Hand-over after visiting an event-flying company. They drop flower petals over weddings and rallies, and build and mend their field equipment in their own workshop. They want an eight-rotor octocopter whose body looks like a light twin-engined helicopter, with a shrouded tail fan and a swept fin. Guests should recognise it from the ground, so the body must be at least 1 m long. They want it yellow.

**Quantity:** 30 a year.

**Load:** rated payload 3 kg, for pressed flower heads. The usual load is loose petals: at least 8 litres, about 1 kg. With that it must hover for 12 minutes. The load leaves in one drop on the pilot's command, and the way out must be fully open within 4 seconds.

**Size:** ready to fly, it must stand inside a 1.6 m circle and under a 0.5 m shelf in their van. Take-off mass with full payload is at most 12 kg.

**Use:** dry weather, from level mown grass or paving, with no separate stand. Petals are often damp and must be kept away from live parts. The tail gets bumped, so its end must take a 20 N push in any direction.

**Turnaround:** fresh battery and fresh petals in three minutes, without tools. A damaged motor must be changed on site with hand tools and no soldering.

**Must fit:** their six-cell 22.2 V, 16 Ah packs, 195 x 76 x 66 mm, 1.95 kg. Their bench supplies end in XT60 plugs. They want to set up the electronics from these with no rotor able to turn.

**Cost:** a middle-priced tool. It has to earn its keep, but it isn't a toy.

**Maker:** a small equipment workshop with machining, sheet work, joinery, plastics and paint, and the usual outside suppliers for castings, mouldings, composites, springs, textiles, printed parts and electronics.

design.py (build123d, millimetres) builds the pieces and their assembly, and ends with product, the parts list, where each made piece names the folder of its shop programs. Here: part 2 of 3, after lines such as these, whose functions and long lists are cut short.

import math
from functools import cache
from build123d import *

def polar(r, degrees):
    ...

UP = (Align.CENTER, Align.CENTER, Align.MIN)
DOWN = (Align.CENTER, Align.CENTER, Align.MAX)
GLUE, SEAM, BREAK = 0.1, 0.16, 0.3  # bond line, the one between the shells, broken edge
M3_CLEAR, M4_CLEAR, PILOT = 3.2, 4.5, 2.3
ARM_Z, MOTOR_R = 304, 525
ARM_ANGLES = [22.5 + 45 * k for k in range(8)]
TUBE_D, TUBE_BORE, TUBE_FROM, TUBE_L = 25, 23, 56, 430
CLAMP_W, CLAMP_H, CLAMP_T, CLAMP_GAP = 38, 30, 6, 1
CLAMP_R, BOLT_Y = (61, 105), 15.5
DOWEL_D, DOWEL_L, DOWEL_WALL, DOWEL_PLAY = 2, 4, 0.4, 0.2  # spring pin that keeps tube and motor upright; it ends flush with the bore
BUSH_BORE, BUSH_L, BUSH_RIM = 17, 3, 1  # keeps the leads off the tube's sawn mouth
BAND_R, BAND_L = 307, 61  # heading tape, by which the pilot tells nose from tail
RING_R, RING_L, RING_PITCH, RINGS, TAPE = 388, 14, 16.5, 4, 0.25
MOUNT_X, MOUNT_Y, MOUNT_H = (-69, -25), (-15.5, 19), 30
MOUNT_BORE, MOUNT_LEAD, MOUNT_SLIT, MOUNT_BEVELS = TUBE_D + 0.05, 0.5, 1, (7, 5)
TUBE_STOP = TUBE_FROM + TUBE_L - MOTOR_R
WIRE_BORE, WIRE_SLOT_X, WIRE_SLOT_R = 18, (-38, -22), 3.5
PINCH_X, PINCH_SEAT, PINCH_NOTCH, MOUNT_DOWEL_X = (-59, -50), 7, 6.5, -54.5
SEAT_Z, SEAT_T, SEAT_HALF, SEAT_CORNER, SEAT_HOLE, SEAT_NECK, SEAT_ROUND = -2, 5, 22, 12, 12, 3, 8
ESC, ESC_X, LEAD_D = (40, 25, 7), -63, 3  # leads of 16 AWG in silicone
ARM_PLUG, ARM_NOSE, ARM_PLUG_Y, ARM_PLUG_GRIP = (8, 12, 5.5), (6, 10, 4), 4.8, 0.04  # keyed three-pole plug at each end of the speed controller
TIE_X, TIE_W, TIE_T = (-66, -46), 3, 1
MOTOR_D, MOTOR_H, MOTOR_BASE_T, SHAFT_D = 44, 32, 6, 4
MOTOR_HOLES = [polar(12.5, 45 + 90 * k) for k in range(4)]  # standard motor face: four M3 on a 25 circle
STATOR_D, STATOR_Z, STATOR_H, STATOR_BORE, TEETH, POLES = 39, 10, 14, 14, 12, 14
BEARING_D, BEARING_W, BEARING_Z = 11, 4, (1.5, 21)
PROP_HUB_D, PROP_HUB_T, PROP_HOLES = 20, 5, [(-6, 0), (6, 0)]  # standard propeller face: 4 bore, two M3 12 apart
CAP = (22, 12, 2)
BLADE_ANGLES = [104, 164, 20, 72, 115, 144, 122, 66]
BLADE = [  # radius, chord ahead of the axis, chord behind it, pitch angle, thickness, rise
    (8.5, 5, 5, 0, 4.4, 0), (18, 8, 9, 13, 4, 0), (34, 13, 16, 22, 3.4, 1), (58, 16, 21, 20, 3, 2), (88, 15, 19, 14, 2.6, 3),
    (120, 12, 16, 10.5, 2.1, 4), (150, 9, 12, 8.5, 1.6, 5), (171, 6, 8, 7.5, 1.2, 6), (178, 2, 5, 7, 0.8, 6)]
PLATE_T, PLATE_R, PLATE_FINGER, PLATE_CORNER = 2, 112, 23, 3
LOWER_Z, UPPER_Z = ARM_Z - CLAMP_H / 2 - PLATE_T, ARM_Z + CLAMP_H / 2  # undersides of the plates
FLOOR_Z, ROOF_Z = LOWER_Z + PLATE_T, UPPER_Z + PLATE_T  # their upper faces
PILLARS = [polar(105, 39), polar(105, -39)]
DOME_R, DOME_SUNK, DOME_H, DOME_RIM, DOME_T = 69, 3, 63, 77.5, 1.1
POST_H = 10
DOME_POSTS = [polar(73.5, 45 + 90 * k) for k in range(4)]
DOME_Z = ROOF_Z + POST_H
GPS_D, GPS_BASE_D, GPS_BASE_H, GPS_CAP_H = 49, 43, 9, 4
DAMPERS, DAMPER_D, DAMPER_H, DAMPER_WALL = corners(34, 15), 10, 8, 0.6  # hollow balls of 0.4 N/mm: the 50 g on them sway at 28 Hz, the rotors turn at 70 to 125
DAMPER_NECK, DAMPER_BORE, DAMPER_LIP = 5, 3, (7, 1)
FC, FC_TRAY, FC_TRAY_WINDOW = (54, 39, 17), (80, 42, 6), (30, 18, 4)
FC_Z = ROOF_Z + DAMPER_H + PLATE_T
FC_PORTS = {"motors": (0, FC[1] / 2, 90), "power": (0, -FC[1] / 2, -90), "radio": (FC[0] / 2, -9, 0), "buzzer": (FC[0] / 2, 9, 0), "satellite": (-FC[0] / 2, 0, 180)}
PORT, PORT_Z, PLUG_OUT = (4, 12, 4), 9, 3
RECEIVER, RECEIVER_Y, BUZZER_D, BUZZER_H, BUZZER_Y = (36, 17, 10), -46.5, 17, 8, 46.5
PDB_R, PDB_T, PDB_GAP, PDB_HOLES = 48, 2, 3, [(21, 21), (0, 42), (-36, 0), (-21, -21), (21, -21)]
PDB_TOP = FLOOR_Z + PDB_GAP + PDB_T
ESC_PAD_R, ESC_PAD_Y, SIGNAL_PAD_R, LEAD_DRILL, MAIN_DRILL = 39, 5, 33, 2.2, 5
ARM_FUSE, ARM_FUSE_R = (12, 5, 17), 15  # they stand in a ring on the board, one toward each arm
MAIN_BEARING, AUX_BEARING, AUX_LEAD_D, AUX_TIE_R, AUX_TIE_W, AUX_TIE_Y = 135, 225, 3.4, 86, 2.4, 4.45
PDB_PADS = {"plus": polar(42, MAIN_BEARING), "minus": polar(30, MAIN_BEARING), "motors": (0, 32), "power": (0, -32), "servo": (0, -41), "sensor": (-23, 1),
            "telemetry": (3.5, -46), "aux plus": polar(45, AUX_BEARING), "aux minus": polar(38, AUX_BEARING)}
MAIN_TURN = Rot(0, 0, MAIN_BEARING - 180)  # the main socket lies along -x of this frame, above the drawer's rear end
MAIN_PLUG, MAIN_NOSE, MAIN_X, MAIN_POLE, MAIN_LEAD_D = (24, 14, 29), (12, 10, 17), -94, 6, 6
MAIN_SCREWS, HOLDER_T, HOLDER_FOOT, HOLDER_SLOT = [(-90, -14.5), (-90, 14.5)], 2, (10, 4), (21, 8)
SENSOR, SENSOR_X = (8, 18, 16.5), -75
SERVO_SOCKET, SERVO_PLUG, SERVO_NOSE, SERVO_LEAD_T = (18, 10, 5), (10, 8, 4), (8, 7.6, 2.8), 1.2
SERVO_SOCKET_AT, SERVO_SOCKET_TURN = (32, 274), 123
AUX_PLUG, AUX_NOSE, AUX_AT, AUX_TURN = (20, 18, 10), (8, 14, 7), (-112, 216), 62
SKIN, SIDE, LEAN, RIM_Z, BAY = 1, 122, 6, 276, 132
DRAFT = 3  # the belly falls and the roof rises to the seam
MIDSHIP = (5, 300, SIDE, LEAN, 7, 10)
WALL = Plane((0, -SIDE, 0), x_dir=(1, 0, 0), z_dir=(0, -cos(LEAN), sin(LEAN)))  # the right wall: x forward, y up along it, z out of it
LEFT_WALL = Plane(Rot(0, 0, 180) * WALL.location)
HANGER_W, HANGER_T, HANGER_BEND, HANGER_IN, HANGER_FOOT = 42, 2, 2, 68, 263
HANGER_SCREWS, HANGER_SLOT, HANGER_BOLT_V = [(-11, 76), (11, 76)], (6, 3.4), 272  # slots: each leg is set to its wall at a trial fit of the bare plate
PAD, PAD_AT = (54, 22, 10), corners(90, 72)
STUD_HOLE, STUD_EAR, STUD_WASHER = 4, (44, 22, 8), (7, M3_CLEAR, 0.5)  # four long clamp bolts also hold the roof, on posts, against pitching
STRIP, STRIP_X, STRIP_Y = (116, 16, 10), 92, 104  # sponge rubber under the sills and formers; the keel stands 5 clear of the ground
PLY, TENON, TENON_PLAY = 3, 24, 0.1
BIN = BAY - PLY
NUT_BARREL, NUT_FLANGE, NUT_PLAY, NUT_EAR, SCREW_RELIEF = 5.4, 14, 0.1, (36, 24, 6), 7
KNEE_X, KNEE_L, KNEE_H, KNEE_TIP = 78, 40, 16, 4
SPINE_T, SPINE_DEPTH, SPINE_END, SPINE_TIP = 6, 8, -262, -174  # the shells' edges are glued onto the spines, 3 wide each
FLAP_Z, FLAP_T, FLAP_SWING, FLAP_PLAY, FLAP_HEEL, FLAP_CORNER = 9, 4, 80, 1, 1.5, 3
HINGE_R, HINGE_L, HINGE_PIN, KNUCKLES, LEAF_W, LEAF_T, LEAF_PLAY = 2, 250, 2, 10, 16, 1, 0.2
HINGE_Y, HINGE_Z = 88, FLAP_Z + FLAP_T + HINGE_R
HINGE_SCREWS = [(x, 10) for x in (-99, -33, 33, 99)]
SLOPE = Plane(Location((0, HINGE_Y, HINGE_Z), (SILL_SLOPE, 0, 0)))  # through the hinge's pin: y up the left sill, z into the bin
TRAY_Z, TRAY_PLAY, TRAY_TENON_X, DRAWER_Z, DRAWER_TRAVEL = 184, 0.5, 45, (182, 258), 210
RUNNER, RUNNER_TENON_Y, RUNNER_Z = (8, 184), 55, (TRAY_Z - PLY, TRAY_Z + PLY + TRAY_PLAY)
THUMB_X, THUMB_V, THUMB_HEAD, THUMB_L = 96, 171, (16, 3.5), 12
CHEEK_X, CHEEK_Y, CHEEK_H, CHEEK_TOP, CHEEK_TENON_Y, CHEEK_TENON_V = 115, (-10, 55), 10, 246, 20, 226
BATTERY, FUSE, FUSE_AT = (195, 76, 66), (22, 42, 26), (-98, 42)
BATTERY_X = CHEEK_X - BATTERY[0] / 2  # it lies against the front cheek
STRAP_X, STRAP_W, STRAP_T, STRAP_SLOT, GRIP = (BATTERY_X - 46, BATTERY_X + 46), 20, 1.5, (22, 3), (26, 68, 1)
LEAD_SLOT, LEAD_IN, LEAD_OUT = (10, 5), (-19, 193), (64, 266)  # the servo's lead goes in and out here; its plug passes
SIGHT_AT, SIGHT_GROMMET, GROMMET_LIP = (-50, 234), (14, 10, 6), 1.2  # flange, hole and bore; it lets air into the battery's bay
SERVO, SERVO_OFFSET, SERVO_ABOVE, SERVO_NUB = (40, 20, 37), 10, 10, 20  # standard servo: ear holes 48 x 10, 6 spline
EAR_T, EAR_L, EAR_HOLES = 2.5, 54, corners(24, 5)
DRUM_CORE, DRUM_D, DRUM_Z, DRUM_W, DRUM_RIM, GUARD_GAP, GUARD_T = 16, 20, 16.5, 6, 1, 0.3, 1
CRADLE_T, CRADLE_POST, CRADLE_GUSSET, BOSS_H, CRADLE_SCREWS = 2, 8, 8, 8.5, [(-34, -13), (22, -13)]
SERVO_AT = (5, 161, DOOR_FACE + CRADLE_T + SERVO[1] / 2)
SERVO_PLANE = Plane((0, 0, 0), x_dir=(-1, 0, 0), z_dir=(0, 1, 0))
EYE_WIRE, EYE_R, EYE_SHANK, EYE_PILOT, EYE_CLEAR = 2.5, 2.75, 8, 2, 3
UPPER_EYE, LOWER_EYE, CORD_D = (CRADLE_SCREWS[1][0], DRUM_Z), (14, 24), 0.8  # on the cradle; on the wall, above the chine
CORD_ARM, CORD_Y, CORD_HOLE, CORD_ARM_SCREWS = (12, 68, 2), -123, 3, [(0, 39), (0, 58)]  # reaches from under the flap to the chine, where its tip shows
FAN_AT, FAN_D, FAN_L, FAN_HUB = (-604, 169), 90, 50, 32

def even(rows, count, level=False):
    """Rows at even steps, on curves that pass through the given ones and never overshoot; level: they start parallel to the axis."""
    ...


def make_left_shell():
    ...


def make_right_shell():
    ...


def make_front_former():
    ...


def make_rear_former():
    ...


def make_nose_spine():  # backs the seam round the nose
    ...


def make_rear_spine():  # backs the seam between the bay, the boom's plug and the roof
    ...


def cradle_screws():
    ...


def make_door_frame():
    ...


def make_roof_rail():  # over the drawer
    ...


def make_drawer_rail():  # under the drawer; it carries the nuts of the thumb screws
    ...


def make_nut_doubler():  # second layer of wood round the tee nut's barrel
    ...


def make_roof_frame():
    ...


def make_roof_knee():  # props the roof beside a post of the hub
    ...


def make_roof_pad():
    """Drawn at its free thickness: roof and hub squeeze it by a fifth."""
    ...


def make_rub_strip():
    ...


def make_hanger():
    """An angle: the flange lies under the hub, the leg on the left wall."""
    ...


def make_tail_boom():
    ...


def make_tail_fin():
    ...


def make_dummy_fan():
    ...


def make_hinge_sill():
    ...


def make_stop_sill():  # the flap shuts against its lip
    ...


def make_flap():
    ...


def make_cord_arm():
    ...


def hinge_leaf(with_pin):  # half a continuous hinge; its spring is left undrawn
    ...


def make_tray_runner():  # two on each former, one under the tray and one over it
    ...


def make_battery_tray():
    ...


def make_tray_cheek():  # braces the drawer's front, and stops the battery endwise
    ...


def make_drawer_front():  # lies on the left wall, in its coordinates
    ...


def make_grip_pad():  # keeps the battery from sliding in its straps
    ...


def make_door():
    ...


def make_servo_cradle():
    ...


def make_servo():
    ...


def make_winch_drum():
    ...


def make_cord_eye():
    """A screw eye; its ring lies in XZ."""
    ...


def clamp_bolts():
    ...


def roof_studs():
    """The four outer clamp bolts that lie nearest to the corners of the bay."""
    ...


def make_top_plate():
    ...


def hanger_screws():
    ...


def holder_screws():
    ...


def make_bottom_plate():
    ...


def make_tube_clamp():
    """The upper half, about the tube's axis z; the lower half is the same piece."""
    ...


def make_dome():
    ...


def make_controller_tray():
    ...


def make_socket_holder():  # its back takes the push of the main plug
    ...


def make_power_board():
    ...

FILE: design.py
# ---------------------------------------------------------------- arms

def mount_section():
    """The clamp block across the tube: y and z of its corners."""
    (left, right), half, (top, bottom) = MOUNT_Y, MOUNT_H / 2, MOUNT_BEVELS
    return [(left, bottom - half), (left + bottom, -half), (right - bottom, -half), (right, bottom - half),
            (right, half - top), (right - top, half), (left + top, half), (left, half - top)]


def mount_plan():
    """Clamp block and motor seat from above."""
    (start, end), (left, right), nose = MOUNT_X, MOUNT_Y, SEAT_HALF - SEAT_CORNER
    with BuildSketch() as plan:
        Polygon((start, left), (end + SEAT_NECK, left), (-nose, -SEAT_HALF), (nose, -SEAT_HALF), (SEAT_HALF, -nose), (SEAT_HALF, nose), (nose, SEAT_HALF), (-nose, SEAT_HALF),
                (end + SEAT_NECK, right), (start, right), align=None)
        fillet(plan.vertices().filter_by(lambda v: v.X > end), SEAT_ROUND)
    return plan.sketch


def wire_slot():
    with BuildSketch() as sketch:
        with Locations((sum(WIRE_SLOT_X) / 2, 0)):
            RectangleRounded(WIRE_SLOT_X[1] - WIRE_SLOT_X[0], WIRE_BORE + 1, WIRE_SLOT_R)
    return sketch.sketch


def make_motor_mount():
    start, end = MOUNT_X
    with BuildPart() as part:
        with BuildSketch(Plane.YZ.offset(start)):
            Polygon(*mount_section(), align=None)
        extrude(amount=end - start)
        with BuildSketch(Plane.XY.offset(SEAT_Z)):
            add(mount_plan())
            with Locations((end, 0)):
                Rectangle(end - start, 2 * SEAT_HALF, align=(Align.MAX, Align.CENTER), mode=Mode.SUBTRACT)
        extrude(amount=-SEAT_T)
        with Locations(Plane.YZ.offset(start).reverse()):
            CounterSinkHole(MOUNT_BORE / 2, MOUNT_BORE / 2 + MOUNT_LEAD, TUBE_STOP - start, 90)  # the tube stops on its floor
            Hole(WIRE_BORE / 2, end - start + 1)
        extrude(wire_slot(), -MOUNT_H / 2, mode=Mode.SUBTRACT)
        with Locations(((start + end) / 2, MOUNT_Y[1])):
            Box(end - start, 2 * MOUNT_Y[1] - WIRE_BORE + 2, MOUNT_SLIT, mode=Mode.SUBTRACT)
        with BuildSketch(Plane.XY.offset(PINCH_SEAT)):
            with Locations(*[(x, BOLT_Y + 3) for x in PINCH_X]):
                SlotCenterToCenter(6, PINCH_NOTCH, rotation=90)
        extrude(amount=MOUNT_H, mode=Mode.SUBTRACT)
        with Locations(*[(x, BOLT_Y, PINCH_SEAT) for x in PINCH_X]):
            Hole(M3_CLEAR / 2, PINCH_SEAT)
            Hole(1.5, MOUNT_H)
        with Locations((MOUNT_DOWEL_X, 0, MOUNT_H / 2)):
            Hole(DOWEL_D / 2, 4)
        with Locations((0, 0, SEAT_Z)):
            Hole(SEAT_HOLE / 2, SEAT_T)
            with Locations(*MOTOR_HOLES):
                Hole(M3_CLEAR / 2, SEAT_T)
    return part.part


def make_propeller_cap():
    with BuildPart() as part:
        with BuildSketch():
            SlotOverall(*CAP[:2])
            Circle(SHAFT_D / 2 + 0.1, mode=Mode.SUBTRACT)
            with Locations(*PROP_HOLES):
                Circle(M3_CLEAR / 2, mode=Mode.SUBTRACT)
        extrude(amount=CAP[2])
    return part.part


# ---------------------------------------------------------------- bought parts

def sleeve(outside, bore, length):
    with BuildPart() as part:
        Cylinder(outside / 2, length, align=UP)
        Cylinder(bore / 2, length, align=UP, mode=Mode.SUBTRACT)
    return part.part


def case(size, corner=2):
    with BuildPart() as part:
        Box(*size, align=UP)
        fillet(part.edges(), corner)
    return part.part


def make_arm_tube():
    with BuildPart() as part:
        add(sleeve(TUBE_D, TUBE_BORE, TUBE_L))
        with Locations(Plane((0, -TUBE_D / 2, CLAMP_R[0] - TUBE_FROM), z_dir=(0, -1, 0)), Plane((0, TUBE_D / 2, MOTOR_R + MOUNT_DOWEL_X - TUBE_FROM), z_dir=(0, 1, 0))):
            Hole((DOWEL_D + DOWEL_PLAY) / 2, 3)
    return part.part


def make_tube_bush():
    with BuildPart() as part:
        Cylinder(TUBE_BORE / 2, BUSH_L, align=UP)
        Cylinder(TUBE_D / 2, BUSH_RIM, align=DOWN)
        Hole(BUSH_BORE / 2)
    return part.part


def make_motor_base():
    with BuildPart() as part:
        Cylinder(MOTOR_D / 2 - 1, MOTOR_BASE_T, align=UP)
        chamfer(part.edges().filter_by(GeomType.CIRCLE).sort_by(Axis.Z)[0], 1)
        Cylinder(STATOR_BORE / 2, BEARING_Z[1] + BEARING_W, align=UP)
        Cylinder(BEARING_D / 2 - 1, MOTOR_H, align=UP, mode=Mode.SUBTRACT)
        Cylinder(BEARING_D / 2, BEARING_Z[0] + BEARING_W, align=UP, mode=Mode.SUBTRACT)
        with Locations((0, 0, BEARING_Z[1])):
            Cylinder(BEARING_D / 2, BEARING_W, align=UP, mode=Mode.SUBTRACT)
        with Locations(*MOTOR_HOLES):
            Cylinder(1.5, MOTOR_BASE_T, align=UP, mode=Mode.SUBTRACT)
    return part.part


def make_motor_stator():  # laminated core with twelve wound teeth
    with BuildPart() as part:
        with BuildSketch(Plane.XY.offset(STATOR_Z)):
            Circle(STATOR_D / 2)
            Circle(STATOR_D / 2 - 1.2, mode=Mode.SUBTRACT)
            with PolarLocations(STATOR_D / 2, TEETH, 180 / TEETH):
                Rectangle(4, 2, mode=Mode.SUBTRACT)
            Circle(STATOR_BORE / 2 + 3)
            with PolarLocations(14, TEETH):
                Rectangle(9.4, 2.6)
            Circle(STATOR_BORE / 2, mode=Mode.SUBTRACT)
        extrude(amount=STATOR_H)
        with PolarLocations(14, TEETH):
            with Locations((0, 0, STATOR_Z + STATOR_H / 2)):
                Box(6.6, 5.2, STATOR_H + 4)  # winding
    return part.part


def make_motor_bell():
    rim, can = MOTOR_D / 2, MOTOR_D / 2 - 1
    with BuildPart() as part:
        with BuildSketch(Plane.XZ):
            Polygon((0, 0.4), (2, 0.4), (2, 0.8), (3.2, 0.8), (3.2, BEARING_Z[0]), (SHAFT_D / 2, BEARING_Z[0]), (SHAFT_D / 2, 25), (3, 25), (3, 26), (9, 26), (10, 29.5),
                    (can, 26), (can, MOTOR_BASE_T + 1), (rim, MOTOR_BASE_T + 1), (rim, 28), (12, MOTOR_H), (SHAFT_D / 2, MOTOR_H),
                    (SHAFT_D / 2, MOTOR_H + PROP_HUB_T + CAP[2]), (0, MOTOR_H + PROP_HUB_T + CAP[2]), align=None)  # circlip, shaft, hub, can and shoulder
        revolve(axis=Axis.Z)
        with PolarLocations(STATOR_D / 2 + 0.3, POLES):
            with Locations((0, 0, STATOR_Z)):
                Box(1.5, 6.5, STATOR_H, align=(Align.MIN, Align.CENTER, Align.MIN))  # magnet
        with BuildSketch(Plane.XY.offset(STATOR_Z + STATOR_H + 1)):
            Circle(can - 0.5)
            Circle(13, mode=Mode.SUBTRACT)
            with PolarLocations(can - 4, 6):
                Rectangle(12, 5, mode=Mode.SUBTRACT)
        extrude(amount=MOTOR_H, mode=Mode.SUBTRACT)  # cooling windows
        with Locations(*[(x, y, MOTOR_H) for x, y in PROP_HOLES]):
            Hole(1.5, 6)
    return part.part


def blade_section(r, ahead, behind, pitch, thick, rise):
    chord, camber = ahead + behind, 0.002 * pitch * (ahead + behind)
    stations = ((0, 0.12), (0.2, 0.9), (0.45, 1), (0.75, 0.65), (1, 0.2))
    upper, lower = ([Vector(ahead - t * chord, 4 * camber * t * (1 - t) + side * f * thick / 2) for t, f in stations] for side in (1, -1))
    outline = Wire([Edge.make_spline(upper), Edge.make_line(upper[-1], lower[-1]), Edge.make_spline(lower[::-1]), Edge.make_line(lower[0], upper[0])])
    return Plane.YZ.offset(r) * Pos(0, PROP_HUB_T / 2 + rise) * Rot(0, 0, pitch) * outline


@cache
def make_left_propeller():
    """Turns anticlockwise, seen from above."""
    blade = Solid.make_loft([blade_section(*row) for row in even(BLADE, 18)])
    with BuildPart() as part:
        Cylinder(PROP_HUB_D / 2 + 0.5, PROP_HUB_T, align=UP, rotation=(0, 0, 90))
        with PolarLocations(0, 2):
            add(blade)
        Hole(SHAFT_D / 2 + 0.02)
        with Locations(*PROP_HOLES):
            Hole(1.55)
    return part.part


def make_right_propeller():
    return make_left_propeller().mirror(Plane.XZ)


def make_cable_tie():
    low, half, block = -MOUNT_H / 2 - ESC[2], ESC[1] / 2, mount_section()
    with BuildSketch() as bundle:
        Polygon(block[0], (-half, low), (half, low), *block[3:], align=None)
    with BuildPart() as part:
        with BuildSketch():
            offset(bundle.sketch, TIE_T)
            add(bundle.sketch, mode=Mode.SUBTRACT)
        extrude(amount=TIE_W / 2, both=True)
        with Locations((MOUNT_Y[1] + TIE_T / 2, -5)):
            Box(3.5, 5, TIE_W + 1.6, align=(Align.MIN, Align.CENTER, Align.CENTER))  # head
    return part.part


def strap(width, height):
    """A loop through the tray, round what stands so high on it. Its buckle and the hooked overlap are left off"""
    with BuildPart() as part:
        with BuildSketch():
            with Locations((0, (PLY + height) / 2)):
                RectangleRounded(width + 2 * STRAP_T, height + PLY + 2 * STRAP_T, STRAP_T)
                Rectangle(width, height + PLY, mode=Mode.SUBTRACT)
        extrude(amount=STRAP_W / 2, both=True)
    return part.part


def make_lead_tie():  # holds the bench supply's leads down on the plate, so that a pull doesn't reach the solder
    with BuildPart() as part:
        with BuildSketch():
            with Locations((0, (AUX_LEAD_D - PLATE_T) / 2)):
                RectangleRounded(2 * (AUX_LEAD_D + TIE_T), AUX_LEAD_D + PLATE_T + 2 * TIE_T, TIE_T)
                Rectangle(2 * AUX_LEAD_D, AUX_LEAD_D + PLATE_T, mode=Mode.SUBTRACT)
        extrude(amount=AUX_TIE_W / 2, both=True)
        with Locations((0, AUX_LEAD_D + TIE_T / 2)):
            Box(4.5, 3.5, AUX_TIE_W + 1.6, align=(Align.CENTER, Align.MIN, Align.CENTER))  # head
    return part.part


def grommet(flange, hole, bore):
    """Its waist takes the shell and the plywood behind it."""
    with BuildPart() as part:
        with Locations((0, 0, GROMMET_LIP), (0, 0, -SKIN - PLY)):
            Cylinder(flange / 2, GROMMET_LIP, align=DOWN)
        fillet([part.edges().filter_by(GeomType.CIRCLE).sort_by(Axis.Z)[k] for k in (0, -1)], GROMMET_LIP * 0.75)
        Cylinder(hole / 2, SKIN + PLY, align=DOWN)
        Hole(bore / 2)
    return part.part


def keyed(length, width, height):
    """The nose of a plug along x, with the bevelled corner that keys it."""
    with BuildPart() as part:
        Box(length, width, height)
        chamfer(part.edges().filter_by(Axis.X).group_by(Axis.Z)[-1].sort_by(Axis.Y)[-1], min(width, height) / 3)
    return part.part


def fc_port(name):
    x, y, facing = FC_PORTS[name]
    return Location((x, y, PORT_Z), facing)


def make_flight_controller():
    with BuildPart() as part:
        add(case(FC))
        with Locations(*[fc_port(name) for name in FC_PORTS]):
            add(keyed(2 * PORT[0], *PORT[1:]), mode=Mode.SUBTRACT)
    return part.part


def make_signal_plug():
    with BuildPart() as part:
        with Locations(((PLUG_OUT - PORT[0]) / 2, 0, 0)):
            add(keyed(PORT[0] + PLUG_OUT, *PORT[1:]))
    return part.part


def socket(size, nose):
    with BuildPart() as part:
        Box(*size)
        fillet(part.edges().filter_by(Axis.X), min(size[1:]) / 8)
        with Locations((-size[0] / 2, 0, 0)):
            add(keyed(2 * nose[0], *nose[1:]), mode=Mode.SUBTRACT)
    return part.part


def plug(size, nose):
    with BuildPart() as part:
        Box(*size, align=(Align.MAX, Align.CENTER, Align.CENTER))
        fillet(part.edges().filter_by(Axis.X), min(size[1:]) / 8)
        with Locations((nose[0] / 2, 0, 0)):
            add(keyed(*nose))
    return part.part


def esc_ports():
    """Where the feed's plug and the motor's plug go into the speed controller."""
    return [Location((side * ESC[0] / 2, ARM_PLUG_Y, ESC[2] / 2), 90 + side * 90) for side in (1, -1)]


def make_speed_controller():
    with BuildPart() as part:
        add(case(ESC, 1.2))
        with Locations(*esc_ports()):
            add(keyed(2 * ARM_NOSE[0], *(size - ARM_PLUG_GRIP for size in ARM_NOSE[1:])), mode=Mode.SUBTRACT)
    return part.part


def make_current_sensor():
    with BuildPart() as part:
        add(case(SENSOR, 1))
        with Locations(Plane.YZ * Pos(0, ARM_Z - MAIN_POLE - FLOOR_Z)):
            Cylinder(4, 2 * SENSOR[0], mode=Mode.SUBTRACT)
    return part.part


def make_antenna_base():
    with BuildPart() as part:
        Cylinder(GPS_BASE_D / 2, GPS_BASE_H, align=UP)
        chamfer(part.edges().filter_by(GeomType.CIRCLE).sort_by(Axis.Z)[0], 1.5)
    return part.part


def make_antenna_cap():
    with BuildPart() as part:
        Cylinder(GPS_D / 2, GPS_CAP_H, align=UP)
        fillet(part.edges().filter_by(GeomType.CIRCLE).sort_by(Axis.Z)[-1], 2.5)
    return part.part


def make_blind_nut():  # its four prongs, which bite into the wood, are left off
    with BuildPart() as part:
        Cylinder(NUT_FLANGE / 2, 1, align=DOWN)
        Cylinder(NUT_BARREL / 2, 2 * PLY, align=UP)
        Hole(2)
    return part.part


def pillar(length):
    with BuildPart() as part:
        with BuildSketch():
            RegularPolygon(2.75, 6, major_radius=False)
            Circle(1.5, mode=Mode.SUBTRACT)
        extrude(amount=length)
    return part.part


def make_damper():
    """A hollow ball with a neck and a lip at each end, which are pulled through the plates."""
    neck, bore, belly, (lip, lip_t) = DAMPER_NECK / 2, DAMPER_BORE / 2, DAMPER_D / 2, DAMPER_LIP
    with BuildPart() as part:
        with BuildSketch(Plane.XZ.shift_origin((0, 0, DAMPER_H / 2))):
            with Locations((belly - DAMPER_H / 2, 0)):
                Circle(DAMPER_H / 2)
            Rectangle(lip / 2, DAMPER_H + 2 * (PLATE_T + lip_t), align=(Align.MIN, Align.CENTER))
            with Locations(*[(neck, side * (DAMPER_H + PLATE_T) / 2) for side in (-1, 1)]):
                Rectangle(belly, PLATE_T, align=(Align.MIN, Align.CENTER), mode=Mode.SUBTRACT)
            with Locations((belly - DAMPER_H / 2, 0)):
                Circle(DAMPER_H / 2 - DAMPER_WALL, mode=Mode.SUBTRACT)
            with Locations((bore, 0)):
                Rectangle(DAMPER_D, 2 * DAMPER_H, align=(Align.MAX, Align.CENTER), mode=Mode.SUBTRACT)
        revolve(axis=Axis.Z)
    return part.part


def make_thumb_screw():  # its knurl is left off
    with BuildPart() as part:
        Cylinder(THUMB_HEAD[0] / 2, THUMB_HEAD[1], align=UP)
        chamfer(part.edges().filter_by(GeomType.CIRCLE), BREAK)
        Cylinder(2, THUMB_L, align=DOWN)
    return part.part


def pin(d, length):
    with BuildPart() as part:
        Cylinder(d / 2, length, align=UP)
        chamfer(part.edges().filter_by(GeomType.CIRCLE), 0.2)
    return part.part


def make_dowel():
    with BuildPart() as part:
        add(pin(DOWEL_D, DOWEL_L))
        Hole(DOWEL_D / 2 - DOWEL_WALL)
        Box(DOWEL_D, 0.2, DOWEL_L, align=(Align.MIN, Align.CENTER, Align.MIN), mode=Mode.SUBTRACT)  # slit, as it is when driven in
    return part.part


def screw(d, length, head, height, key, domed=False):
    with BuildPart() as part:
        Cylinder(head / 2, height, align=UP)
        crown = part.edges().filter_by(GeomType.CIRCLE).sort_by(Axis.Z)[-1]
        chamfer(crown, height * (0.7 if domed else 0.1))
        Cylinder(d / 2, length, align=DOWN)
        with BuildSketch(Plane.XY.offset(height)):
            RegularPolygon(key / 2, 6, major_radius=False)
        extrude(amount=-height * 0.55, mode=Mode.SUBTRACT)
    return part.part


def cap_screw(length):
    return screw(3, length, 5.5, 3, 2.5)


def button_screw(length):
    return screw(3, length, 5.7, 1.65, 2, domed=True)


def make_lock_nut():
    with BuildPart() as part:
        add(pillar(2.4))
        add(sleeve(5.2, 3, 4))
    return part.part


if __name__ == "__main__":
    FLIP, HALF_TURN = Rot(180, 0, 0), Rot(0, 0, 180)
    arms = [Pos(0, 0, ARM_Z) * Rot(0, 0, a) for a in ARM_ANGLES]
    mounts = [arm * Pos(MOTOR_R, 0) for arm in arms]
    motors = [mount * Pos(0, 0, SEAT_Z) for mount in mounts]
    rotors = [motor * Rot(0, 0, blade - a) for motor, blade, a in zip(motors, BLADE_ANGLES, ARM_ANGLES)]
    OUTWARD = Plane.YZ.location
    escs = [mount * Pos(ESC_X, 0, -MOUNT_H / 2 - ESC[2]) for mount in mounts]
    wall, left_wall = WALL.location, LEFT_WALL.location
    winch = wall * Pos(*SERVO_AT)
    servo = winch * SERVO_PLANE.location
    eyes = [winch * Location((*UPPER_EYE, BOSS_H - SERVO[1] / 2 - CRADLE_T), 45), wall * Pos(*LOWER_EYE)]
    door_leaf, cord_arm = Location((0, HINGE_Y, HINGE_Z), 180), Pos(LOWER_EYE[0], CORD_Y, FLAP_Z - CORD_ARM[2])
    controller, antenna = Pos(0, 0, FC_Z), Pos(0, 0, DOME_Z + DOME_H + GLUE)
    main_socket = MAIN_TURN * Pos(MAIN_X, 0, FLOOR_Z + MAIN_PLUG[2] / 2)
    servo_socket = wall * Pos(*SERVO_SOCKET_AT, SERVO_SOCKET[2] / 2) * Rot(0, 0, SERVO_SOCKET_TURN)
    aux_plug, gap_line = wall * Pos(*AUX_AT) * Rot(0, 0, AUX_TURN), Rot(0, 0, AUX_BEARING)
    thumbs = [left_wall * Pos(x, THUMB_V, PLY) for x in (-THUMB_X, THUMB_X)]
    ears = [w * Pos(0, HANGER_BOLT_V, -SKIN - 2 * PLY) for w in (wall, left_wall)] + [thumb * Pos(0, 0, -SKIN - 3 * PLY) for thumb in thumbs]
    tray_top = TRAY_Z + PLY
    strips = [Rot(0, 0, turn) * Pos(x, 0, MIDSHIP[0]) * Rot(DRAFT, 0, 0) * Pos(0, STRIP_Y, -STRIP[2]) for turn in (0, 180) for x in (-STRIP_X, STRIP_X)]
    plain_bolts = [bolt for bolt in clamp_bolts() if all((bolt - Vector(*stud)).length > 1 for stud in roof_studs())]
    TAPED = {"Orange": (0, 1, 7), "White": (2, 6), "Turquoise": (3, 4, 5)}

    def copies(places, shape):
        return [place * shape for place in places]

    def at(points, z, turn=Location()):
        return [Pos(*tuple(p)[:2], z) * turn for p in points]

    def bands(colour):
        return copies([arms[k] * Pos(BAND_R, 0) * OUTWARD for k in TAPED[colour]], sleeve(TUBE_D + 2 * TAPE, TUBE_D, BAND_L))

    def rings(colour):
        return copies([arms[k] * Pos(RING_R + i * RING_PITCH, 0) * OUTWARD for k in TAPED[colour] for i in range(RINGS)], sleeve(TUBE_D + 2 * TAPE, TUBE_D, RING_L))

    ear_screws = [servo * Pos(SERVO_OFFSET + x, y, EAR_T) for x, y in EAR_HOLES]
    backing_screws = [wall * p for p in at(cradle_screws(), -SKIN - PLY, FLIP)]
    sill_screws = [SLOPE * p for p in at(HINGE_SCREWS, LEAF_T - HINGE_R)]
    leaf_bolts = [(door_leaf * Pos(*spot)).position for spot in HINGE_SCREWS]
    arm_bolts = [(cord_arm * Pos(*spot)).position for spot in CORD_ARM_SCREWS]
    lock_nuts = {"clamps": at(plain_bolts, LOWER_Z, FLIP), "board": at(PDB_HOLES, LOWER_Z, FLIP), "hangers": at(hanger_screws(), LOWER_Z - HANGER_T, FLIP),
                 "holder": at(holder_screws(), LOWER_Z, FLIP), "roof": at(roof_studs(), RIM_Z - STUD_WASHER[2], FLIP),
                 "hinge": at(leaf_bolts, FLAP_Z + FLAP_T + LEAF_T), "cord arm": at(arm_bolts, FLAP_Z + FLAP_T)}

    assembly = Compound(children=[
        Location() * make_right_shell(),  # Right shell-1
        Location() * make_left_shell(),  # Left shell-1
        Plane.YZ.offset(BIN) * make_front_former(),  # Front former-1
        Plane.YZ.offset(-BAY) * make_rear_former(),  # Rear former-1
        Plane.XZ.offset(-SPINE_T / 2) * make_nose_spine(),  # Nose spine-1
        Plane.XZ.offset(-SPINE_T / 2) * make_rear_spine(),  # Rear spine-1
        Location() * make_hinge_sill(),  # Hinge sill-1
        Location() * make_stop_sill(),  # Stop sill-1
        wall * Pos(0, 0, -SKIN - PLY) * make_door_frame(),  # Door frame-1
        left_wall * Pos(0, 0, -SKIN - PLY) * make_roof_rail(),  # Roof rail-1
        left_wall * Pos(0, THUMB_V, -SKIN - PLY) * make_drawer_rail(),  # Drawer rail-1
        *copies([turn * Pos(BIN, 0, z) for turn in (Location(), HALF_TURN) for z in RUNNER_Z], make_tray_runner()),  # Tray runner
        *copies([turn * Pos(x - PLY / 2, 0, RIM_Z) * OUTWARD for turn in (HALF_TURN, Location()) for x in (-KNEE_X, KNEE_X)], make_roof_knee()),  # Roof knee
        Pos(0, 0, RIM_Z) * make_roof_frame(),  # Roof frame-1
        *copies(ears, make_nut_doubler()),  # Nut doubler
        *copies(ears, make_blind_nut()),  # Blind nut
        wall * Pos(*SIGHT_AT) * grommet(*SIGHT_GROMMET),  # Sight grommet-1
        *copies(at(PAD_AT, (RIM_Z + PLY + LOWER_Z - PAD[2]) / 2), make_roof_pad()),  # Roof pad
        *copies(strips, make_rub_strip()),  # Rub strip
        Location() * make_tail_boom(),  # Tail boom-1
        Location() * make_tail_fin(),  # Tail fin-1
        Location((FAN_AT[0], 0, FAN_AT[1]), (90, 0, 0)) * make_dummy_fan(),  # Dummy fan-1
        wall * Pos(0, 0, -SKIN) * make_door(),  # Door-1
        winch * make_servo_cradle(),  # Servo cradle-1
        servo * make_servo(),  # Servo-1
        servo * make_winch_drum(),  # Winch drum-1
        *copies(eyes, make_cord_eye()),  # Cord eye
        *copies(ear_screws + backing_screws + sill_screws, screw(2.9, 9.5, 5.6, 2.4, 2, True)),  # Tapping screw
        SLOPE * hinge_leaf(with_pin=True),  # Frame leaf-1
        door_leaf * hinge_leaf(with_pin=False),  # Door leaf-1
        Pos(0, 0, FLAP_Z) * make_flap(),  # Flap-1
        cord_arm * make_cord_arm(),  # Cord arm-1
        *copies(at(leaf_bolts, FLAP_Z, FLIP) + at(arm_bolts, FLAP_Z - CORD_ARM[2], FLIP), button_screw(12)),  # Flap screw
        Pos(0, 0, LOWER_Z) * make_bottom_plate(),  # Bottom plate-1
        Pos(0, 0, UPPER_Z) * make_top_plate(),  # Top plate-1
        *copies([arm * Pos(r, 0) * turn * OUTWARD for turn in (FLIP, Location()) for arm in arms for r in CLAMP_R], make_tube_clamp()),  # Tube clamp
        *copies(at(plain_bolts, ROOF_Z), cap_screw(40)),  # Clamp bolt
        *copies(at(roof_studs(), ROOF_Z), cap_screw(50)),  # Roof bolt
        *copies(at(roof_studs(), RIM_Z + PLY), pillar(LOWER_Z - RIM_Z - PLY)),  # Roof post
        *copies(at(roof_studs(), RIM_Z, FLIP), sleeve(*STUD_WASHER)),  # Roof washer
        *copies([nut for nuts in lock_nuts.values() for nut in nuts], make_lock_nut()),  # Lock nut
        *copies([arm * Pos(CLAMP_R[0], 0, -TUBE_BORE / 2 - DOWEL_L) for arm in arms] + [m * Pos(MOUNT_DOWEL_X, 0, TUBE_BORE / 2) for m in mounts], make_dowel()),  # Dowel
        *copies([arm * Pos(TUBE_FROM, 0) * OUTWARD for arm in arms], make_arm_tube()),  # Arm tube
        *copies([arm * Pos(TUBE_FROM, 0) * OUTWARD for arm in arms], make_tube_bush()),  # Tube bush
        *copies(mounts, make_motor_mount()),  # Motor mount
        *copies([m * Pos(x, BOLT_Y, PINCH_SEAT) for m in mounts for x in PINCH_X], cap_screw(16)),  # Pinch screw
        *copies(motors, make_motor_base()),  # Motor base
        *copies(motors, make_motor_stator()),  # Motor stator
        *copies([m * Pos(0, 0, z) for m in motors for z in BEARING_Z], sleeve(BEARING_D, SHAFT_D, BEARING_W)),  # Motor bearing
        *copies(rotors, make_motor_bell()),  # Motor bell
        *copies([m * p for m in motors for p in at(MOTOR_HOLES, -SEAT_T, FLIP)], cap_screw(10)),  # Motor screw
        *copies([r * Pos(0, 0, MOTOR_H) for r in rotors[0::2]], make_right_propeller()),  # Right propeller
        *copies([r * Pos(0, 0, MOTOR_H) for r in rotors[1::2]], make_left_propeller()),  # Left propeller
        *copies([r * Pos(0, 0, MOTOR_H + PROP_HUB_T) for r in rotors], make_propeller_cap()),  # Propeller cap
        *copies([r * p for r in rotors for p in at(PROP_HOLES, MOTOR_H + PROP_HUB_T + CAP[2])], cap_screw(12)),  # Propeller screw
        *copies(escs, make_speed_controller()),  # Speed controller
        *copies([esc * port for port in esc_ports() for esc in escs], plug(ARM_PLUG, ARM_NOSE)),  # Arm plug
        *copies([m * Pos(x, 0) * OUTWARD for m in mounts for x in TIE_X], make_cable_tie()),  # Cable tie
        *bands("Orange"),  # Orange band
        *rings("Orange"),  # Orange ring
        *bands("White"),  # White band
        *rings("White"),  # White ring
        *bands("Turquoise"),  # Turquoise band
        *rings("Turquoise"),  # Turquoise ring
        *copies([HALF_TURN, Location()], make_hanger()),  # Hanger
        *copies([w * Pos(0, HANGER_BOLT_V, HANGER_T) for w in (wall, left_wall)], screw(4, 10, 7.6, 2.2, 2.5, True)),  # Hanger bolt
        *copies(at(PILLARS, FLOOR_Z), pillar(CLAMP_H)),  # Hub pillar
        Pos(0, 0, TRAY_Z) * make_battery_tray(),  # Battery tray-1

        *copies([Pos(x, 0) * OUTWARD for x in (CHEEK_X, -CHEEK_X - PLY)], make_tray_cheek()),  # Tray cheek
        left_wall * make_drawer_front(),  # Drawer front-1
        *copies(thumbs, make_thumb_screw()),  # Thumb screw
        *copies([Pos(x, 0, tray_top) for x in STRAP_X], make_grip_pad()),  # Grip pad
        Pos(BATTERY_X, 0, tray_top + GRIP[2]) * case(BATTERY, 3),  # Battery-1
        *copies([Pos(x, 0, TRAY_Z) * OUTWARD for x in STRAP_X], strap(BATTERY[1], BATTERY[2] + GRIP[2])),  # Battery strap
        Pos(*FUSE_AT, tray_top) * case(FUSE, 3),  # Main fuse-1
        Pos(*FUSE_AT, TRAY_Z) * Plane.XZ.location * strap(FUSE[0], FUSE[2]),  # Fuse strap-1
        *copies(at(hanger_screws(), FLOOR_Z), button_screw(10)),  # Frame screw
        *copies(at(PILLARS, LOWER_Z, FLIP) + at(PILLARS, ROOF_Z), button_screw(8)),  # Pillar screw
        Pos(0, 0, FLOOR_Z + PDB_GAP) * make_power_board(),  # Power board-1
        *copies([Pos(0, 0, PDB_TOP) * Rot(0, 0, a) * Pos(ARM_FUSE_R, 0) for a in ARM_ANGLES], case(ARM_FUSE, 1)),  # Arm fuse
        *copies(at(PDB_HOLES, FLOOR_Z), sleeve(6, M3_CLEAR, PDB_GAP)),  # Board spacer
        *copies(at(PDB_HOLES, PDB_TOP) + at(holder_screws(), FLOOR_Z + HOLDER_FOOT[1]), button_screw(12)),  # Board screw
        MAIN_TURN * Pos(0, 0, FLOOR_Z) * make_socket_holder(),  # Socket holder-1
        main_socket * socket(MAIN_PLUG, MAIN_NOSE),  # Main socket-1
        main_socket * Pos(-MAIN_PLUG[0] / 2, 0) * plug(MAIN_PLUG, MAIN_NOSE),  # Main plug-1
        MAIN_TURN * Pos(SENSOR_X, 0, FLOOR_Z) * make_current_sensor(),  # Current sensor-1
        gap_line * Pos(AUX_TIE_R, 0, FLOOR_Z) * OUTWARD * make_lead_tie(),  # Lead tie-1
        *copies(at(DOME_POSTS, ROOF_Z), pillar(POST_H)),  # Dome post
        *copies(at(DOME_POSTS, UPPER_Z, FLIP) + at(DOME_POSTS, DOME_Z + DOME_T), button_screw(6)),  # Short screw
        *copies(at(DAMPERS, ROOF_Z), make_damper()),  # Damper
        Pos(0, 0, FC_Z - PLATE_T) * make_controller_tray(),  # Controller tray-1
        controller * make_flight_controller(),  # Flight controller-1
        *copies([controller * fc_port(name) for name in FC_PORTS], make_signal_plug()),  # Signal plug
        Pos(0, RECEIVER_Y, ROOF_Z) * case(RECEIVER, 1),  # Receiver-1
        Pos(0, BUZZER_Y, ROOF_Z) * sleeve(BUZZER_D, 2, BUZZER_H),  # Buzzer-1
        Pos(0, 0, DOME_Z) * make_dome(),  # Dome-1
        antenna * make_antenna_base(),  # Antenna base-1
        antenna * Pos(0, 0, GPS_BASE_H) * make_antenna_cap(),  # Antenna cap-1
        servo_socket * socket(SERVO_SOCKET, SERVO_NOSE),  # Servo socket-1
        servo_socket * Pos(-SERVO_SOCKET[0] / 2, 0) * plug(SERVO_PLUG, SERVO_NOSE),  # Servo plug-1
        aux_plug * Pos(0, 0, AUX_PLUG[2] / 2) * socket(AUX_PLUG, AUX_NOSE),  # Auxiliary socket-1
    ])

    def named(piece, first, last=None):
        return [f"{piece}-{n}" for n in range(first, (last or first) + 1)]

    def of_arm(piece, k, each=1):
        return named(piece, each * k + 1, each * (k + 1))

    def nuts(use):
        before = sum(len(lock_nuts[other]) for other in list(lock_nuts)[:list(lock_nuts).index(use)])
        return named("Lock nut", before + 1, before + len(lock_nuts[use]))

    def point(place, *xyz):
        return [round(v, 3) for v in (place * Pos(*xyz)).position]

    def way(place, *xyz):
        return [round(v, 5) for v in (place * Pos(*xyz)).position - place.position]

    def made(name, material, finish, **more):
        return {name: {"folder": name.lower().replace(" ", "_"), "material": material, "finish": finish, **more}}

    def bought(name, what, finish, material, grams, **more):
        return {name: {"bought": what, "finish": finish, "material": material, "grams": grams, **more}}

    def tapped(d, pitch, spots, start, end):
        return [{"male": False, "d": d, "pitch": pitch, "from": [x, y, start], "to": [x, y, end]} for x, y in spots]

    def put(names, direction, travel):
        return {"put": names if isinstance(names, list) else [names], "from": list(direction), "travel": travel}

    def lead(d, colour, *legs):
        """Each leg: a body, the place that its points are measured in, and x, y, z with the heading there."""
        through = [[body, point(place, *p[:3]), way(place, *Vector(*p[3:]).normalized())] for body, place, *points in legs for p in points]
        return {"d": d, "finish": f"{colour} plastic", "through": through}

    ABOVE, BELOW, ORIGIN = (0, 0, 1), (0, 0, -1), Location()
    OUT, INSIDE, UP_WALL = way(wall, 0, 0, 1), way(wall, 0, 0, -1), way(wall, 0, 1, 0)
    LEFT_OUT, LEFT_INSIDE, OFF_SILL = way(left_wall, 0, 0, 1), way(left_wall, 0, 0, -1), way(SLOPE.location, 0, 0, 1)
    MOTOR = "brushless outrunner motor 4014, 400 rpm/V, 22.2 V 550 W, 25 A peak"
    SERVO_UNIT = "standard-size winch servo 5 V 1.0 N m, six turns, with drum and cord guard"
    ANTENNA = "satellite receiver with compass 5 V 0.3 W"
    CONTROLLER = "flight controller 5 V 2 W with gyroscopes, accelerometers, barometer and its plug-in leads"
    MAIN_PAIR = "anti-spark connector pair, 8 mm contacts, 110 A, 300 A peak"
    HINGE = f"spring-loaded continuous hinge {HINGE_L} x {2 * LEAF_W}, aluminium, opens with 60 N mm"
    SERVO_PAIR = "servo connector pair, 3 pins at 2.54, 3 A"
    YELLOW, BLACK, CARBON = "#f7c80a paint", "#17171a anodised", "#1c1c20 plastic"
    TAPE_COLOURS = {"Orange": "#e8833a plastic", "White": "white plastic", "Turquoise": "#14c4d4 plastic"}

    def arm_steps(k):
        taped = next(c for c in TAPED if k in TAPED[c])
        n = TAPED[taped].index(k)
        return [put(of_arm("Motor mount", k), ABOVE, 40),
                put(of_arm("Motor base", k) + of_arm("Motor stator", k) + of_arm("Motor bearing", k, 2) + of_arm("Motor bell", k), ABOVE, 30),
                put(of_arm("Motor screw", k, 4), BELOW, 25),
                put(of_arm("Arm tube", k), way(arms[k], -1, 0, 0), 40),
                put(of_arm("Tube bush", k), way(arms[k], -1, 0, 0), 10),
                put(named("Dowel", 9 + k), ABOVE, 15),
                put(of_arm("Pinch screw", k, 2), ABOVE, 30),
                put(of_arm("Speed controller", k), BELOW, 20),
                {"put": of_arm("Cable tie", k, 2), "in_place": "tied"},
                put(named("Arm plug", 9 + k), way(arms[k], -1, 0, 0), 10),
                {"put": of_arm(f"{taped} band", n) + of_arm(f"{taped} ring", n, RINGS), "in_place": "wound"}]

    def arm_leads(k):
        """The feeds run in the tube and turn back into their plug; the phases leave the plug at the speed controller's other end and pass under it to the motor."""
        pad, top, mouth = PDB_TOP - ARM_Z, SEAT_Z + 3, -MOUNT_H / 2 - ESC[2] / 2
        front, back, turn, under = ESC_X + ESC[0] / 2 + ARM_PLUG[0], ESC_X - ESC[0] / 2 - ARM_PLUG[0], -mouth / 2, mouth - ESC[2] / 2 - LEAD_D
        aside, down = polar(turn, 30)
        feeds = [lead(d, colour, ("frame", arms[k], (r, y, pad, 0, 0, 1), (r - pad, y, 0, 1, 0, 0), (TUBE_FROM + 30, y, 0, 1, 0, 0)),
                      ("frame", mounts[k], (back, side, 0, 1, 0, 0), (front, side, 0, 1, 0, 0), (front + turn, side, -turn, 0, 0, -1), (front, side, mouth, -1, 0, 0)))
                 for d, colour, r, y, side in ((LEAD_D, "red", ESC_PAD_R, ESC_PAD_Y, 7.2), (1.4, "white", SIGNAL_PAD_R, 0, 4.8), (LEAD_D, "black", ESC_PAD_R, -ESC_PAD_Y, 2.4))]
        phases = [lead(LEAD_D, "black", ("frame", mounts[k], (back, out, mouth, -1, 0, 0), (back - turn, out - aside, mouth - down, 0, -aside, -down),
                                         (back, out - 2 * aside, mouth - 2 * down, 1, 0, 0), (front - 4.5, y, under, 1, 0, 0), (front + 5.5, y, under + 10, 0, 0, 1),
                                         (front + 5.5, y, top - 9.5, 0, 0, 1), (front + 15, y, top, 1, 0, 0)))
                  for out, y in ((ARM_PLUG_Y + 3.5, -0.9), (ARM_PLUG_Y, -4), (ARM_PLUG_Y - 3.5, -7.1))]
        return feeds + phases

    def main_lead(colour, start, y, z, pole, out):
        """Through the window in the drawer's front, up the outside of the wall and into one pole of the main plug."""
        x, bend = FUSE_AT[0], 3 * MAIN_LEAD_D + 1
        return lead(MAIN_LEAD_D, colour, ("drawer", ORIGIN, *start, (x, y, z, 0, 1, 0), (x, y + bend, z + bend, 0, 0, 1)),
                    ("frame", MAIN_TURN, (plug_end - out, 0, pole - out, 0, 0, 1), (plug_end, 0, pole, 1, 0, 0)))

    def servo_cores(colour, side):
        """One of the servo's three cores: from the board to the socket on the wall, and from the servo through the battery's bay to the plug."""
        aside, (u, v), (x, y) = Pos(-side * SERVO_LEAD_T, 0), LEAD_IN, LEAD_OUT
        return [lead(SERVO_LEAD_T, colour, ("frame", aside, (*PDB_PADS["servo"], PDB_TOP, 0, 0, 1), (0, -52, 303, 0, -1, 0), (0, -66, 303, 0, -1, 0), (9, -93, 295, 0.3, -1, -1)),
                     ("frame", wall * aside, (20, 285, 4, 1, -0.2, -0.1)), ("frame", servo_socket, (SERVO_SOCKET[0] / 2, side * SERVO_LEAD_T, 0, -1, 0, 0))),
                lead(SERVO_LEAD_T, colour, ("frame", servo, (SERVO_NUB + side * SERVO_LEAD_T, 0, SERVO_ABOVE + 2, 0, 0, 1)),
                     ("frame", wall * aside, (u, v, 1.5, 0, 0, -1), (u, v, -4, 0, 0, -1), (u + 9, v + 8, -15, 1, 0.8, 0), (x - 9, y - 8, -15, 1, 0.8, 0),
                      (x, y, -4, 0, 0, 1), (x, y, 1, 0, 0, 1), (x - 3, y - 9, 11, -0.7, -0.7, 0), (x - 13, y - 9, 6, -0.7, 0.6, -0.4)),
                     ("frame", servo_socket, (-SERVO_SOCKET[0] / 2 - SERVO_PLUG[0], -side * SERVO_LEAD_T, 0, 1, 0, 0)))]

    def paid_out(swing):
        """The cord's length from the lower eye to the flap's arm."""
        knot = point(Location((0, HINGE_Y, HINGE_Z), (swing, 0, 0)), LOWER_EYE[0], CORD_Y - HINGE_Y, FLAP_Z - HINGE_Z)
        return math.dist(knot, point(eyes[1], 0, 0, eye_z))

    port_z, battery_end, fuse_z, over_fuse = FC_Z + PORT_Z, BATTERY_X - BATTERY[0] / 2, tray_top + FUSE[2] / 2, tray_top + FUSE[2] + MAIN_LEAD_D
    plug_end, socket_end = MAIN_X - 1.5 * MAIN_PLUG[0], MAIN_X + MAIN_PLUG[0] / 2
    fc_x, fc_y, aux_z = FC[0] / 2 + PLUG_OUT, FC[1] / 2 + PLUG_OUT, FLOOR_Z + AUX_LEAD_D / 2
    eye_z, cord_r, lead_turn = EYE_R + EYE_WIRE / 2, (DRUM_CORE + CORD_D) / 2, battery_end - FUSE_AT[0]
    cord_leaves = math.degrees(math.acos(cord_r / UPPER_EYE[0]))
    WINCH_TURN = round(math.degrees((paid_out(FLAP_SWING) - paid_out(0)) / cord_r), -1)
    THUMB_TURN = 360 * round(THUMB_L / 0.7)

    product = {
        "name": "Flower-dropping octocopter with helicopter body",
        "yearly": 30,
        "pieces": {
            **made("Right shell", "ABS", YELLOW), **made("Left shell", "ABS", YELLOW), **made("Door", "ABS", YELLOW),
            **made("Front former", "plywood", "plywood"), **made("Rear former", "plywood", "plywood"),
            **made("Nose spine", "plywood", "plywood"), **made("Rear spine", "plywood", "plywood"),
            **made("Door frame", "plywood", "plywood"), **made("Roof rail", "plywood", "plywood"), **made("Roof frame", "plywood", YELLOW),
            **made("Nut doubler", "plywood", "plywood"), **made("Roof knee", "plywood", "plywood"),
            **made("Drawer rail", "plywood", "plywood"), **made("Tray runner", "plywood", "plywood"), **made("Battery tray", "plywood", "plywood"),
            **made("Tray cheek", "plywood", "plywood"), **made("Drawer front", "plywood", YELLOW),
            **made("Grip pad", "rubber EPDM", "black rubber"), **made("Socket holder", "PA12", "black plastic"),
            **made("Hinge sill", "PA12", "white plastic"), **made("Stop sill", "PA12", "white plastic"),
            **made("Flap", "plywood", YELLOW), **made("Cord arm", "aluminium 5052-H32", "aluminium"), **made("Servo cradle", "PA12", "black plastic"),
            **made("Roof pad", "foam", "white foam"), **made("Rub strip", "foam", "black foam"),
            **made("Tail boom", "PA12", YELLOW), **made("Tail fin", "PA12", YELLOW), **made("Dummy fan", "PA12", "chrome paint"),
            **made("Bottom plate", "phenolic laminate", CARBON), **made("Top plate", "phenolic laminate", CARBON),
            **made("Controller tray", "phenolic laminate", CARBON),
            **made("Tube clamp", "aluminium 6061-T6", BLACK), **made("Motor mount", "aluminium 6061-T6", BLACK), **made("Propeller cap", "aluminium 5052-H32", BLACK),
            **made("Hanger", "aluminium 5052-H32", "aluminium"),
            **made("Dome", "ASA", "#0c0e18 plastic"), **made("Power board", "FR4", "green"),
            **bought("Arm fuse", "mini blade fuse 30 A 32 V, in clips for soldering to a board", "#3f9a4a plastic", "plastic", 2),
            **bought("Arm tube", "woven carbon-fibre tube 25 x 23 x 430, drilled", CARBON, "carbon fibre", 50),
            **bought("Tube bush", f"open nylon bush, bore {BUSH_BORE}, for a {TUBE_BORE} hole", "black plastic", "PA6", 0.9),
            **bought("Motor base", MOTOR, "black paint", "aluminium", 20, threads=tapped(3, 0.5, MOTOR_HOLES, 0, MOTOR_BASE_T)),
            **bought("Motor stator", MOTOR, "copper", "copper", 78), **bought("Motor bearing", MOTOR, "steel", "steel", 2),
            **bought("Motor bell", MOTOR, "black paint", "steel", 48, threads=tapped(3, 0.5, PROP_HOLES, MOTOR_H, MOTOR_H - 6)),
            **bought("Right propeller", "carbon propeller 14 x 5.5, clockwise", "#1e2030 plastic", "carbon fibre", 20),
            **bought("Left propeller", "carbon propeller 14 x 5.5, anticlockwise", "#1e2030 plastic", "carbon fibre", 20),
            **bought("Speed controller", "sensorless speed controller 40 A, 2 to 6 cells, sleeved, with a three-pole socket at each end", "black plastic", "plastic", 35),
            **bought("Arm plug", "keyed three-pole plug MR30, 15 A, 30 A peak", "black plastic", "PA6", 1.5),
            **bought("Cable tie", "nylon cable tie 3 x 200", "white plastic", "PA6", 0.5, flexible=True),
            **{k: v for c in TAPED for k, v in {**bought(f"{c} band", f"vinyl tape {BAND_L} wide", TAPE_COLOURS[c], "PVC", 1.4),
                                                 **bought(f"{c} ring", f"vinyl tape {RING_L} wide", TAPE_COLOURS[c], "PVC", 0.3)}.items()},
            **bought("Servo", SERVO_UNIT, "black plastic", "plastic", 51), **bought("Winch drum", SERVO_UNIT, "black plastic", "plastic", 4),
            **bought("Cord eye", f"screw eye {EYE_WIRE} x {EYE_SHANK}, ring 3 inside, polished", "stainless steel", "stainless steel 304", 1,
                     threads=[{"male": True, "d": EYE_WIRE, "pitch": -0.9, "from": [0, 0, 0], "to": [0, 0, -EYE_SHANK]}]),
            **bought("Frame leaf", HINGE, "aluminium", "aluminium", 18), **bought("Door leaf", HINGE, "aluminium", "aluminium", 13),
            **bought("Thumb screw", f"knurled thumb screw M4 x {THUMB_L}, DIN 653, with a nylon locking patch", BLACK, "aluminium", 2.3,
                     threads=[{"male": True, "d": 4, "pitch": 0.7, "from": [0, 0, 0], "to": [0, 0, -THUMB_L]}]),
            **bought("Battery", "lithium polymer battery 6S 22.2 V 16 Ah 15C with balancing protection board and thermistor", "#2a3f78 plastic", "plastic", 1950),
            **bought("Battery strap", "hook-and-loop webbing strap 20 x 400", "black fabric", "fabric", 8),
            **bought("Main fuse", "in-line fuse 200 A 32 V, slow, bolted between ring lugs in its boot", "black plastic", "plastic", 35),
            **bought("Fuse strap", "hook-and-loop webbing strap 20 x 150", "black fabric", "fabric", 3),
            **bought("Main socket", MAIN_PAIR, "black plastic", "PA6", 14), **bought("Main plug", MAIN_PAIR, "black plastic", "PA6", 14),
            **bought("Lead tie", "nylon cable tie 2.4 x 100", "black plastic", "PA6", 0.2, flexible=True),
            **bought("Sight grommet", "rubber grommet, bore 6, for a 10 hole in a 4 wall", "black rubber", "rubber", 0.6),
            **bought("Auxiliary socket", "XT60 socket 30 A for the bench supply", "black plastic", "PA6", 5),
            **bought("Servo socket", SERVO_PAIR, "white plastic", "PA6", 1), **bought("Servo plug", SERVO_PAIR, "black plastic", "PA6", 1),
            **bought("Current sensor", "Hall current sensor 200 A, 5 V", "#2050a0 plastic", "plastic", 6),
            **bought("Flight controller", CONTROLLER, "dark grey plastic", "plastic", 40), **bought("Signal plug", CONTROLLER, "white plastic", "plastic", 0.4),
            **bought("Receiver", "radio receiver 2.4 GHz, 8 channels, 5 V 0.3 W", "black plastic", "plastic", 8),
            **bought("Buzzer", "piezo buzzer 5 V 0.1 W", "black plastic", "plastic", 2),
            **bought("Antenna base", ANTENNA, "black plastic", "plastic", 26), **bought("Antenna cap", ANTENNA, "white plastic", "plastic", 6),
            **bought("Damper", f"hollow silicone damping ball {DAMPER_D} x {DAMPER_H}, 30 Shore A, 0.4 N/mm, for {DAMPER_NECK} holes", "black rubber", "silicone", 0.3),
            **bought("Dome post", "hexagon spacer M3 x 10", BLACK, "aluminium", 0.5, threads=tapped(3, 0.5, [(0, 0)], 0, POST_H)),
            **bought("Roof post", "hexagon spacer M3 x 8", "brass", "brass", 1.3, threads=tapped(3, 0.5, [(0, 0)], 0, LOWER_Z - RIM_Z - PLY)),
            **bought("Hub pillar", "hexagon spacer M3 x 30", "brass", "brass", 5, threads=tapped(3, 0.5, [(0, 0)], 0, CLAMP_H)),
            **bought("Board spacer", "nylon spacer 6 x 3.2 x 3", "white plastic", "PA6", 0.1),
            **bought("Blind nut", "tee nut M4 x 6", "zinc steel", "steel", 1.8, threads=tapped(4, 0.7, [(0, 0)], 2 * PLY, -1)),
            **bought("Dowel", "slotted spring pin 2 x 4, ISO 8752, 2.3 free, for a drilled 2 hole", "stainless steel", "stainless spring steel 301", 0.06),
            # screws that end in metal threads without a lock nut go in with medium thread locker, which no join names
            "Clamp bolt": {"bought": "ISO4762 M3x40"}, "Roof bolt": {"bought": "ISO4762 M3x50"}, "Roof washer": {"bought": "ISO7089 M3"}, "Lock nut": {"bought": "ISO10511 M3"},
            "Pinch screw": {"bought": "ISO4762 M3x16", "finish": "blackened steel"}, "Motor screw": {"bought": "ISO4762 M3x10", "finish": "blackened steel"},
            "Propeller screw": {"bought": "ISO4762 M3x12", "finish": "blackened steel"}, "Hanger bolt": {"bought": "ISO7380 M4x10", "finish": "blackened steel"},
            "Frame screw": {"bought": "ISO7380 M3x10"}, "Flap screw": {"bought": "ISO7380 M3x12"}, "Pillar screw": {"bought": "ISO7380 M3x8"},
            "Board screw": {"bought": "ISO7380 M3x12"}, "Short screw": {"bought": "ISO7380 M3x6", "finish": "blackened steel"},
            "Tapping screw": {"bought": "TAPPING 2.9x9.5"}},
        "bodies": {
            "frame": ["Bottom plate-1"],
            **{f"rotor {k + 1}": of_arm("Motor bell", k) + of_arm("Left propeller" if k % 2 else "Right propeller", k // 2)
               + of_arm("Propeller cap", k) + of_arm("Propeller screw", k, 2) for k in range(8)},
            "drum": ["Winch drum-1"],
            "flap": ["Flap-1", "Door leaf-1", "Cord arm-1", *named("Flap screw", 1, 6), *nuts("hinge"), *nuts("cord arm")],
            "drawer": ["Battery tray-1", "Drawer front-1", "Battery-1", "Main fuse-1", "Fuse strap-1",
                       *[copy for piece in ("Tray cheek", "Grip pad", "Battery strap") for copy in named(piece, 1, 2)]],
            **{f"thumb screw {n}": [f"Thumb screw-{n}"] for n in (1, 2)}},
        "joins": [
            *[[f"{a}-1", f"{b}-1", "glue"] for a, others in {
                "Right shell": ("Left shell", "Front former", "Rear former", "Nose spine", "Rear spine", "Stop sill", "Door frame", "Tail boom", "Roof frame", "Servo socket"),
                "Left shell": ("Front former", "Rear former", "Nose spine", "Rear spine", "Hinge sill", "Roof rail", "Drawer rail", "Tail boom", "Roof frame"),
                "Front former": ("Nose spine", "Hinge sill", "Stop sill", "Door frame", "Roof rail", "Drawer rail", "Roof frame"),
                "Rear former": ("Rear spine", "Hinge sill", "Stop sill", "Door frame", "Roof rail", "Drawer rail", "Roof frame"),
                "Door": ("Door frame",), "Battery tray": ("Drawer front",), "Tail fin": ("Tail boom", "Dummy fan"),
                "Flight controller": ("Controller tray",), "Top plate": ("Receiver", "Buzzer"),
                "Antenna base": ("Dome",), "Current sensor": ("Bottom plate",), "Socket holder": ("Main socket",)}.items() for b in others],
            ["Fuse strap-1", "Main fuse-1", "tie"], ["Fuse strap-1", "Battery tray-1", "tie"], ["Lead tie-1", "Bottom plate-1", "tie"],
            *[[piece, "Roof frame-1", "glue"] for piece in named("Roof pad", 1, 4) + named("Roof knee", 1, 4)],
            *[[f"{piece}-{n}", f"{seat}-1", "glue"] for piece, seats in {
                "Roof knee": 2 * ["Door frame"] + 2 * ["Roof rail"], "Nut doubler": ["Door frame", "Roof rail"] + 2 * ["Drawer rail"],
                "Rub strip": 2 * ["Left shell"] + 2 * ["Right shell"], "Tray runner": 2 * ["Front former"] + 2 * ["Rear former"]}.items() for n, seat in enumerate(seats, 1)],
            *[[f"Blind nut-{n}", f"Nut doubler-{n}", "glue"] for n in range(1, 5)],
            *[[f"Arm fuse-{n}", "Power board-1", "glue"] for n in range(1, 9)],  # their clips are soldered, which no join names
            *[join for n in (1, 2) for join in ([f"Tray cheek-{n}", "Battery tray-1", "glue"], [f"Tray cheek-{n}", "Drawer front-1", "glue"],
                                                [f"Battery strap-{n}", "Battery-1", "tie"], [f"Battery strap-{n}", "Battery tray-1", "tie"],
                                                [f"Grip pad-{n}", "Battery tray-1", "glue"])],
            *[[f"Tube bush-{k + 1}", f"Arm tube-{k + 1}", "press"] for k in range(8)],
            *[[f"Arm plug-{k + n}", f"Speed controller-{k + 1}", "press"] for k in range(8) for n in (1, 9)],
            *[[f"Tube clamp-{2 * k + n}", f"Arm tube-{k + 1}", "clamp"] for k in range(8) for n in (1, 2, 17, 18)],
            *[[f"Motor mount-{k + 1}", f"Arm tube-{k + 1}", "clamp"] for k in range(8)],
            *[[f"Dowel-{k + 1}", f"Tube clamp-{2 * k + 1}", "press"] for k in range(8)], *[[f"Dowel-{k + 9}", f"Motor mount-{k + 1}", "press"] for k in range(8)],
            *[[tie, f"{piece}-{k + 1}", "tie"] for k in range(8) for tie in of_arm("Cable tie", k, 2) for piece in ("Motor mount", "Speed controller")],
            *[[tape, f"Arm tube-{k + 1}", "glue"] for c in TAPED for n, k in enumerate(TAPED[c]) for tape in of_arm(f"{c} band", n) + of_arm(f"{c} ring", n, RINGS)]],
        "joints": [
            *[{"name": f"rotor {k + 1}", "type": "hinge", "on": "frame", "moves": f"rotor {k + 1}", "at": point(motors[k], 0, 0, MOTOR_H / 2),
               "axis": ABOVE if k % 2 else BELOW} for k in range(8)],
            {"name": "winch", "type": "hinge", "on": "frame", "moves": "drum", "at": point(servo, 0, 0, SERVO_ABOVE), "axis": UP_WALL, "range": [0, WINCH_TURN], "lifted": True},
            {"name": "flap", "type": "hinge", "on": "frame", "moves": "flap", "at": [0, HINGE_Y, HINGE_Z], "axis": [1, 0, 0], "range": [0, FLAP_SWING], "lifted": True},
            *[{"name": f"thumb screw {n}", "type": "screw", "on": "frame", "moves": f"thumb screw {n}", "at": point(thumb, 0, 0, -THUMB_L / 2), "axis": LEFT_OUT, "pitch": 0.7,
               "range": [0, THUMB_TURN], "comes_out": True} for n, thumb in enumerate(thumbs, 1)],
            {"name": "drawer", "type": "slide", "on": "frame", "moves": "drawer", "at": [0, 0, TRAY_Z], "axis": [0, 1, 0], "range": [0, DRAWER_TRAVEL], "comes_out": True,
             "after": {"thumb screw 1": THUMB_TURN, "thumb screw 2": THUMB_TURN}, "holds_by": ["Drawer front-1", "Thumb screw-1"]}],
        # The winch pays out the cord, the flap's weight and spring open it, and the winch draws it shut again before the landing.
        # The cord spans a chord of the flap's arc, which is taken as an even ratio
        "couples": [{"follows": "flap", "drive": "winch", "ratio": FLAP_SWING / WINCH_TURN, "cable": True}],
        "stops": [{"joint": "flap", "at": 0, "between": ["Flap-1", "Stop sill-1"]}, {"joint": "drawer", "at": 0, "between": ["Drawer front-1", "Left shell-1"]}],
        "drives": [
            *[{"joint": f"rotor {k + 1}", "by": of_arm("Motor stator", k) + of_arm("Motor bell", k), "rated": 0.25, "peak": 0.55, "speed": 45000} for k in range(8)],
            {"joint": "winch", "by": ["Servo-1", "Winch drum-1"], "rated": 0.4, "peak": 1.0, "speed": 600}],
        # The payload is what the rotors, flap and winch bear; loose petals fill the bin at about 1 kg, pressed flower heads at 3
        "tools": [{"on": "Flap-1", "at": [0, 0, FLAP_Z + FLAP_T], "payload_kg": 3}],
        "carries": [{"on": ["Flap-1"], "newtons": 30}],
        "balances": True,
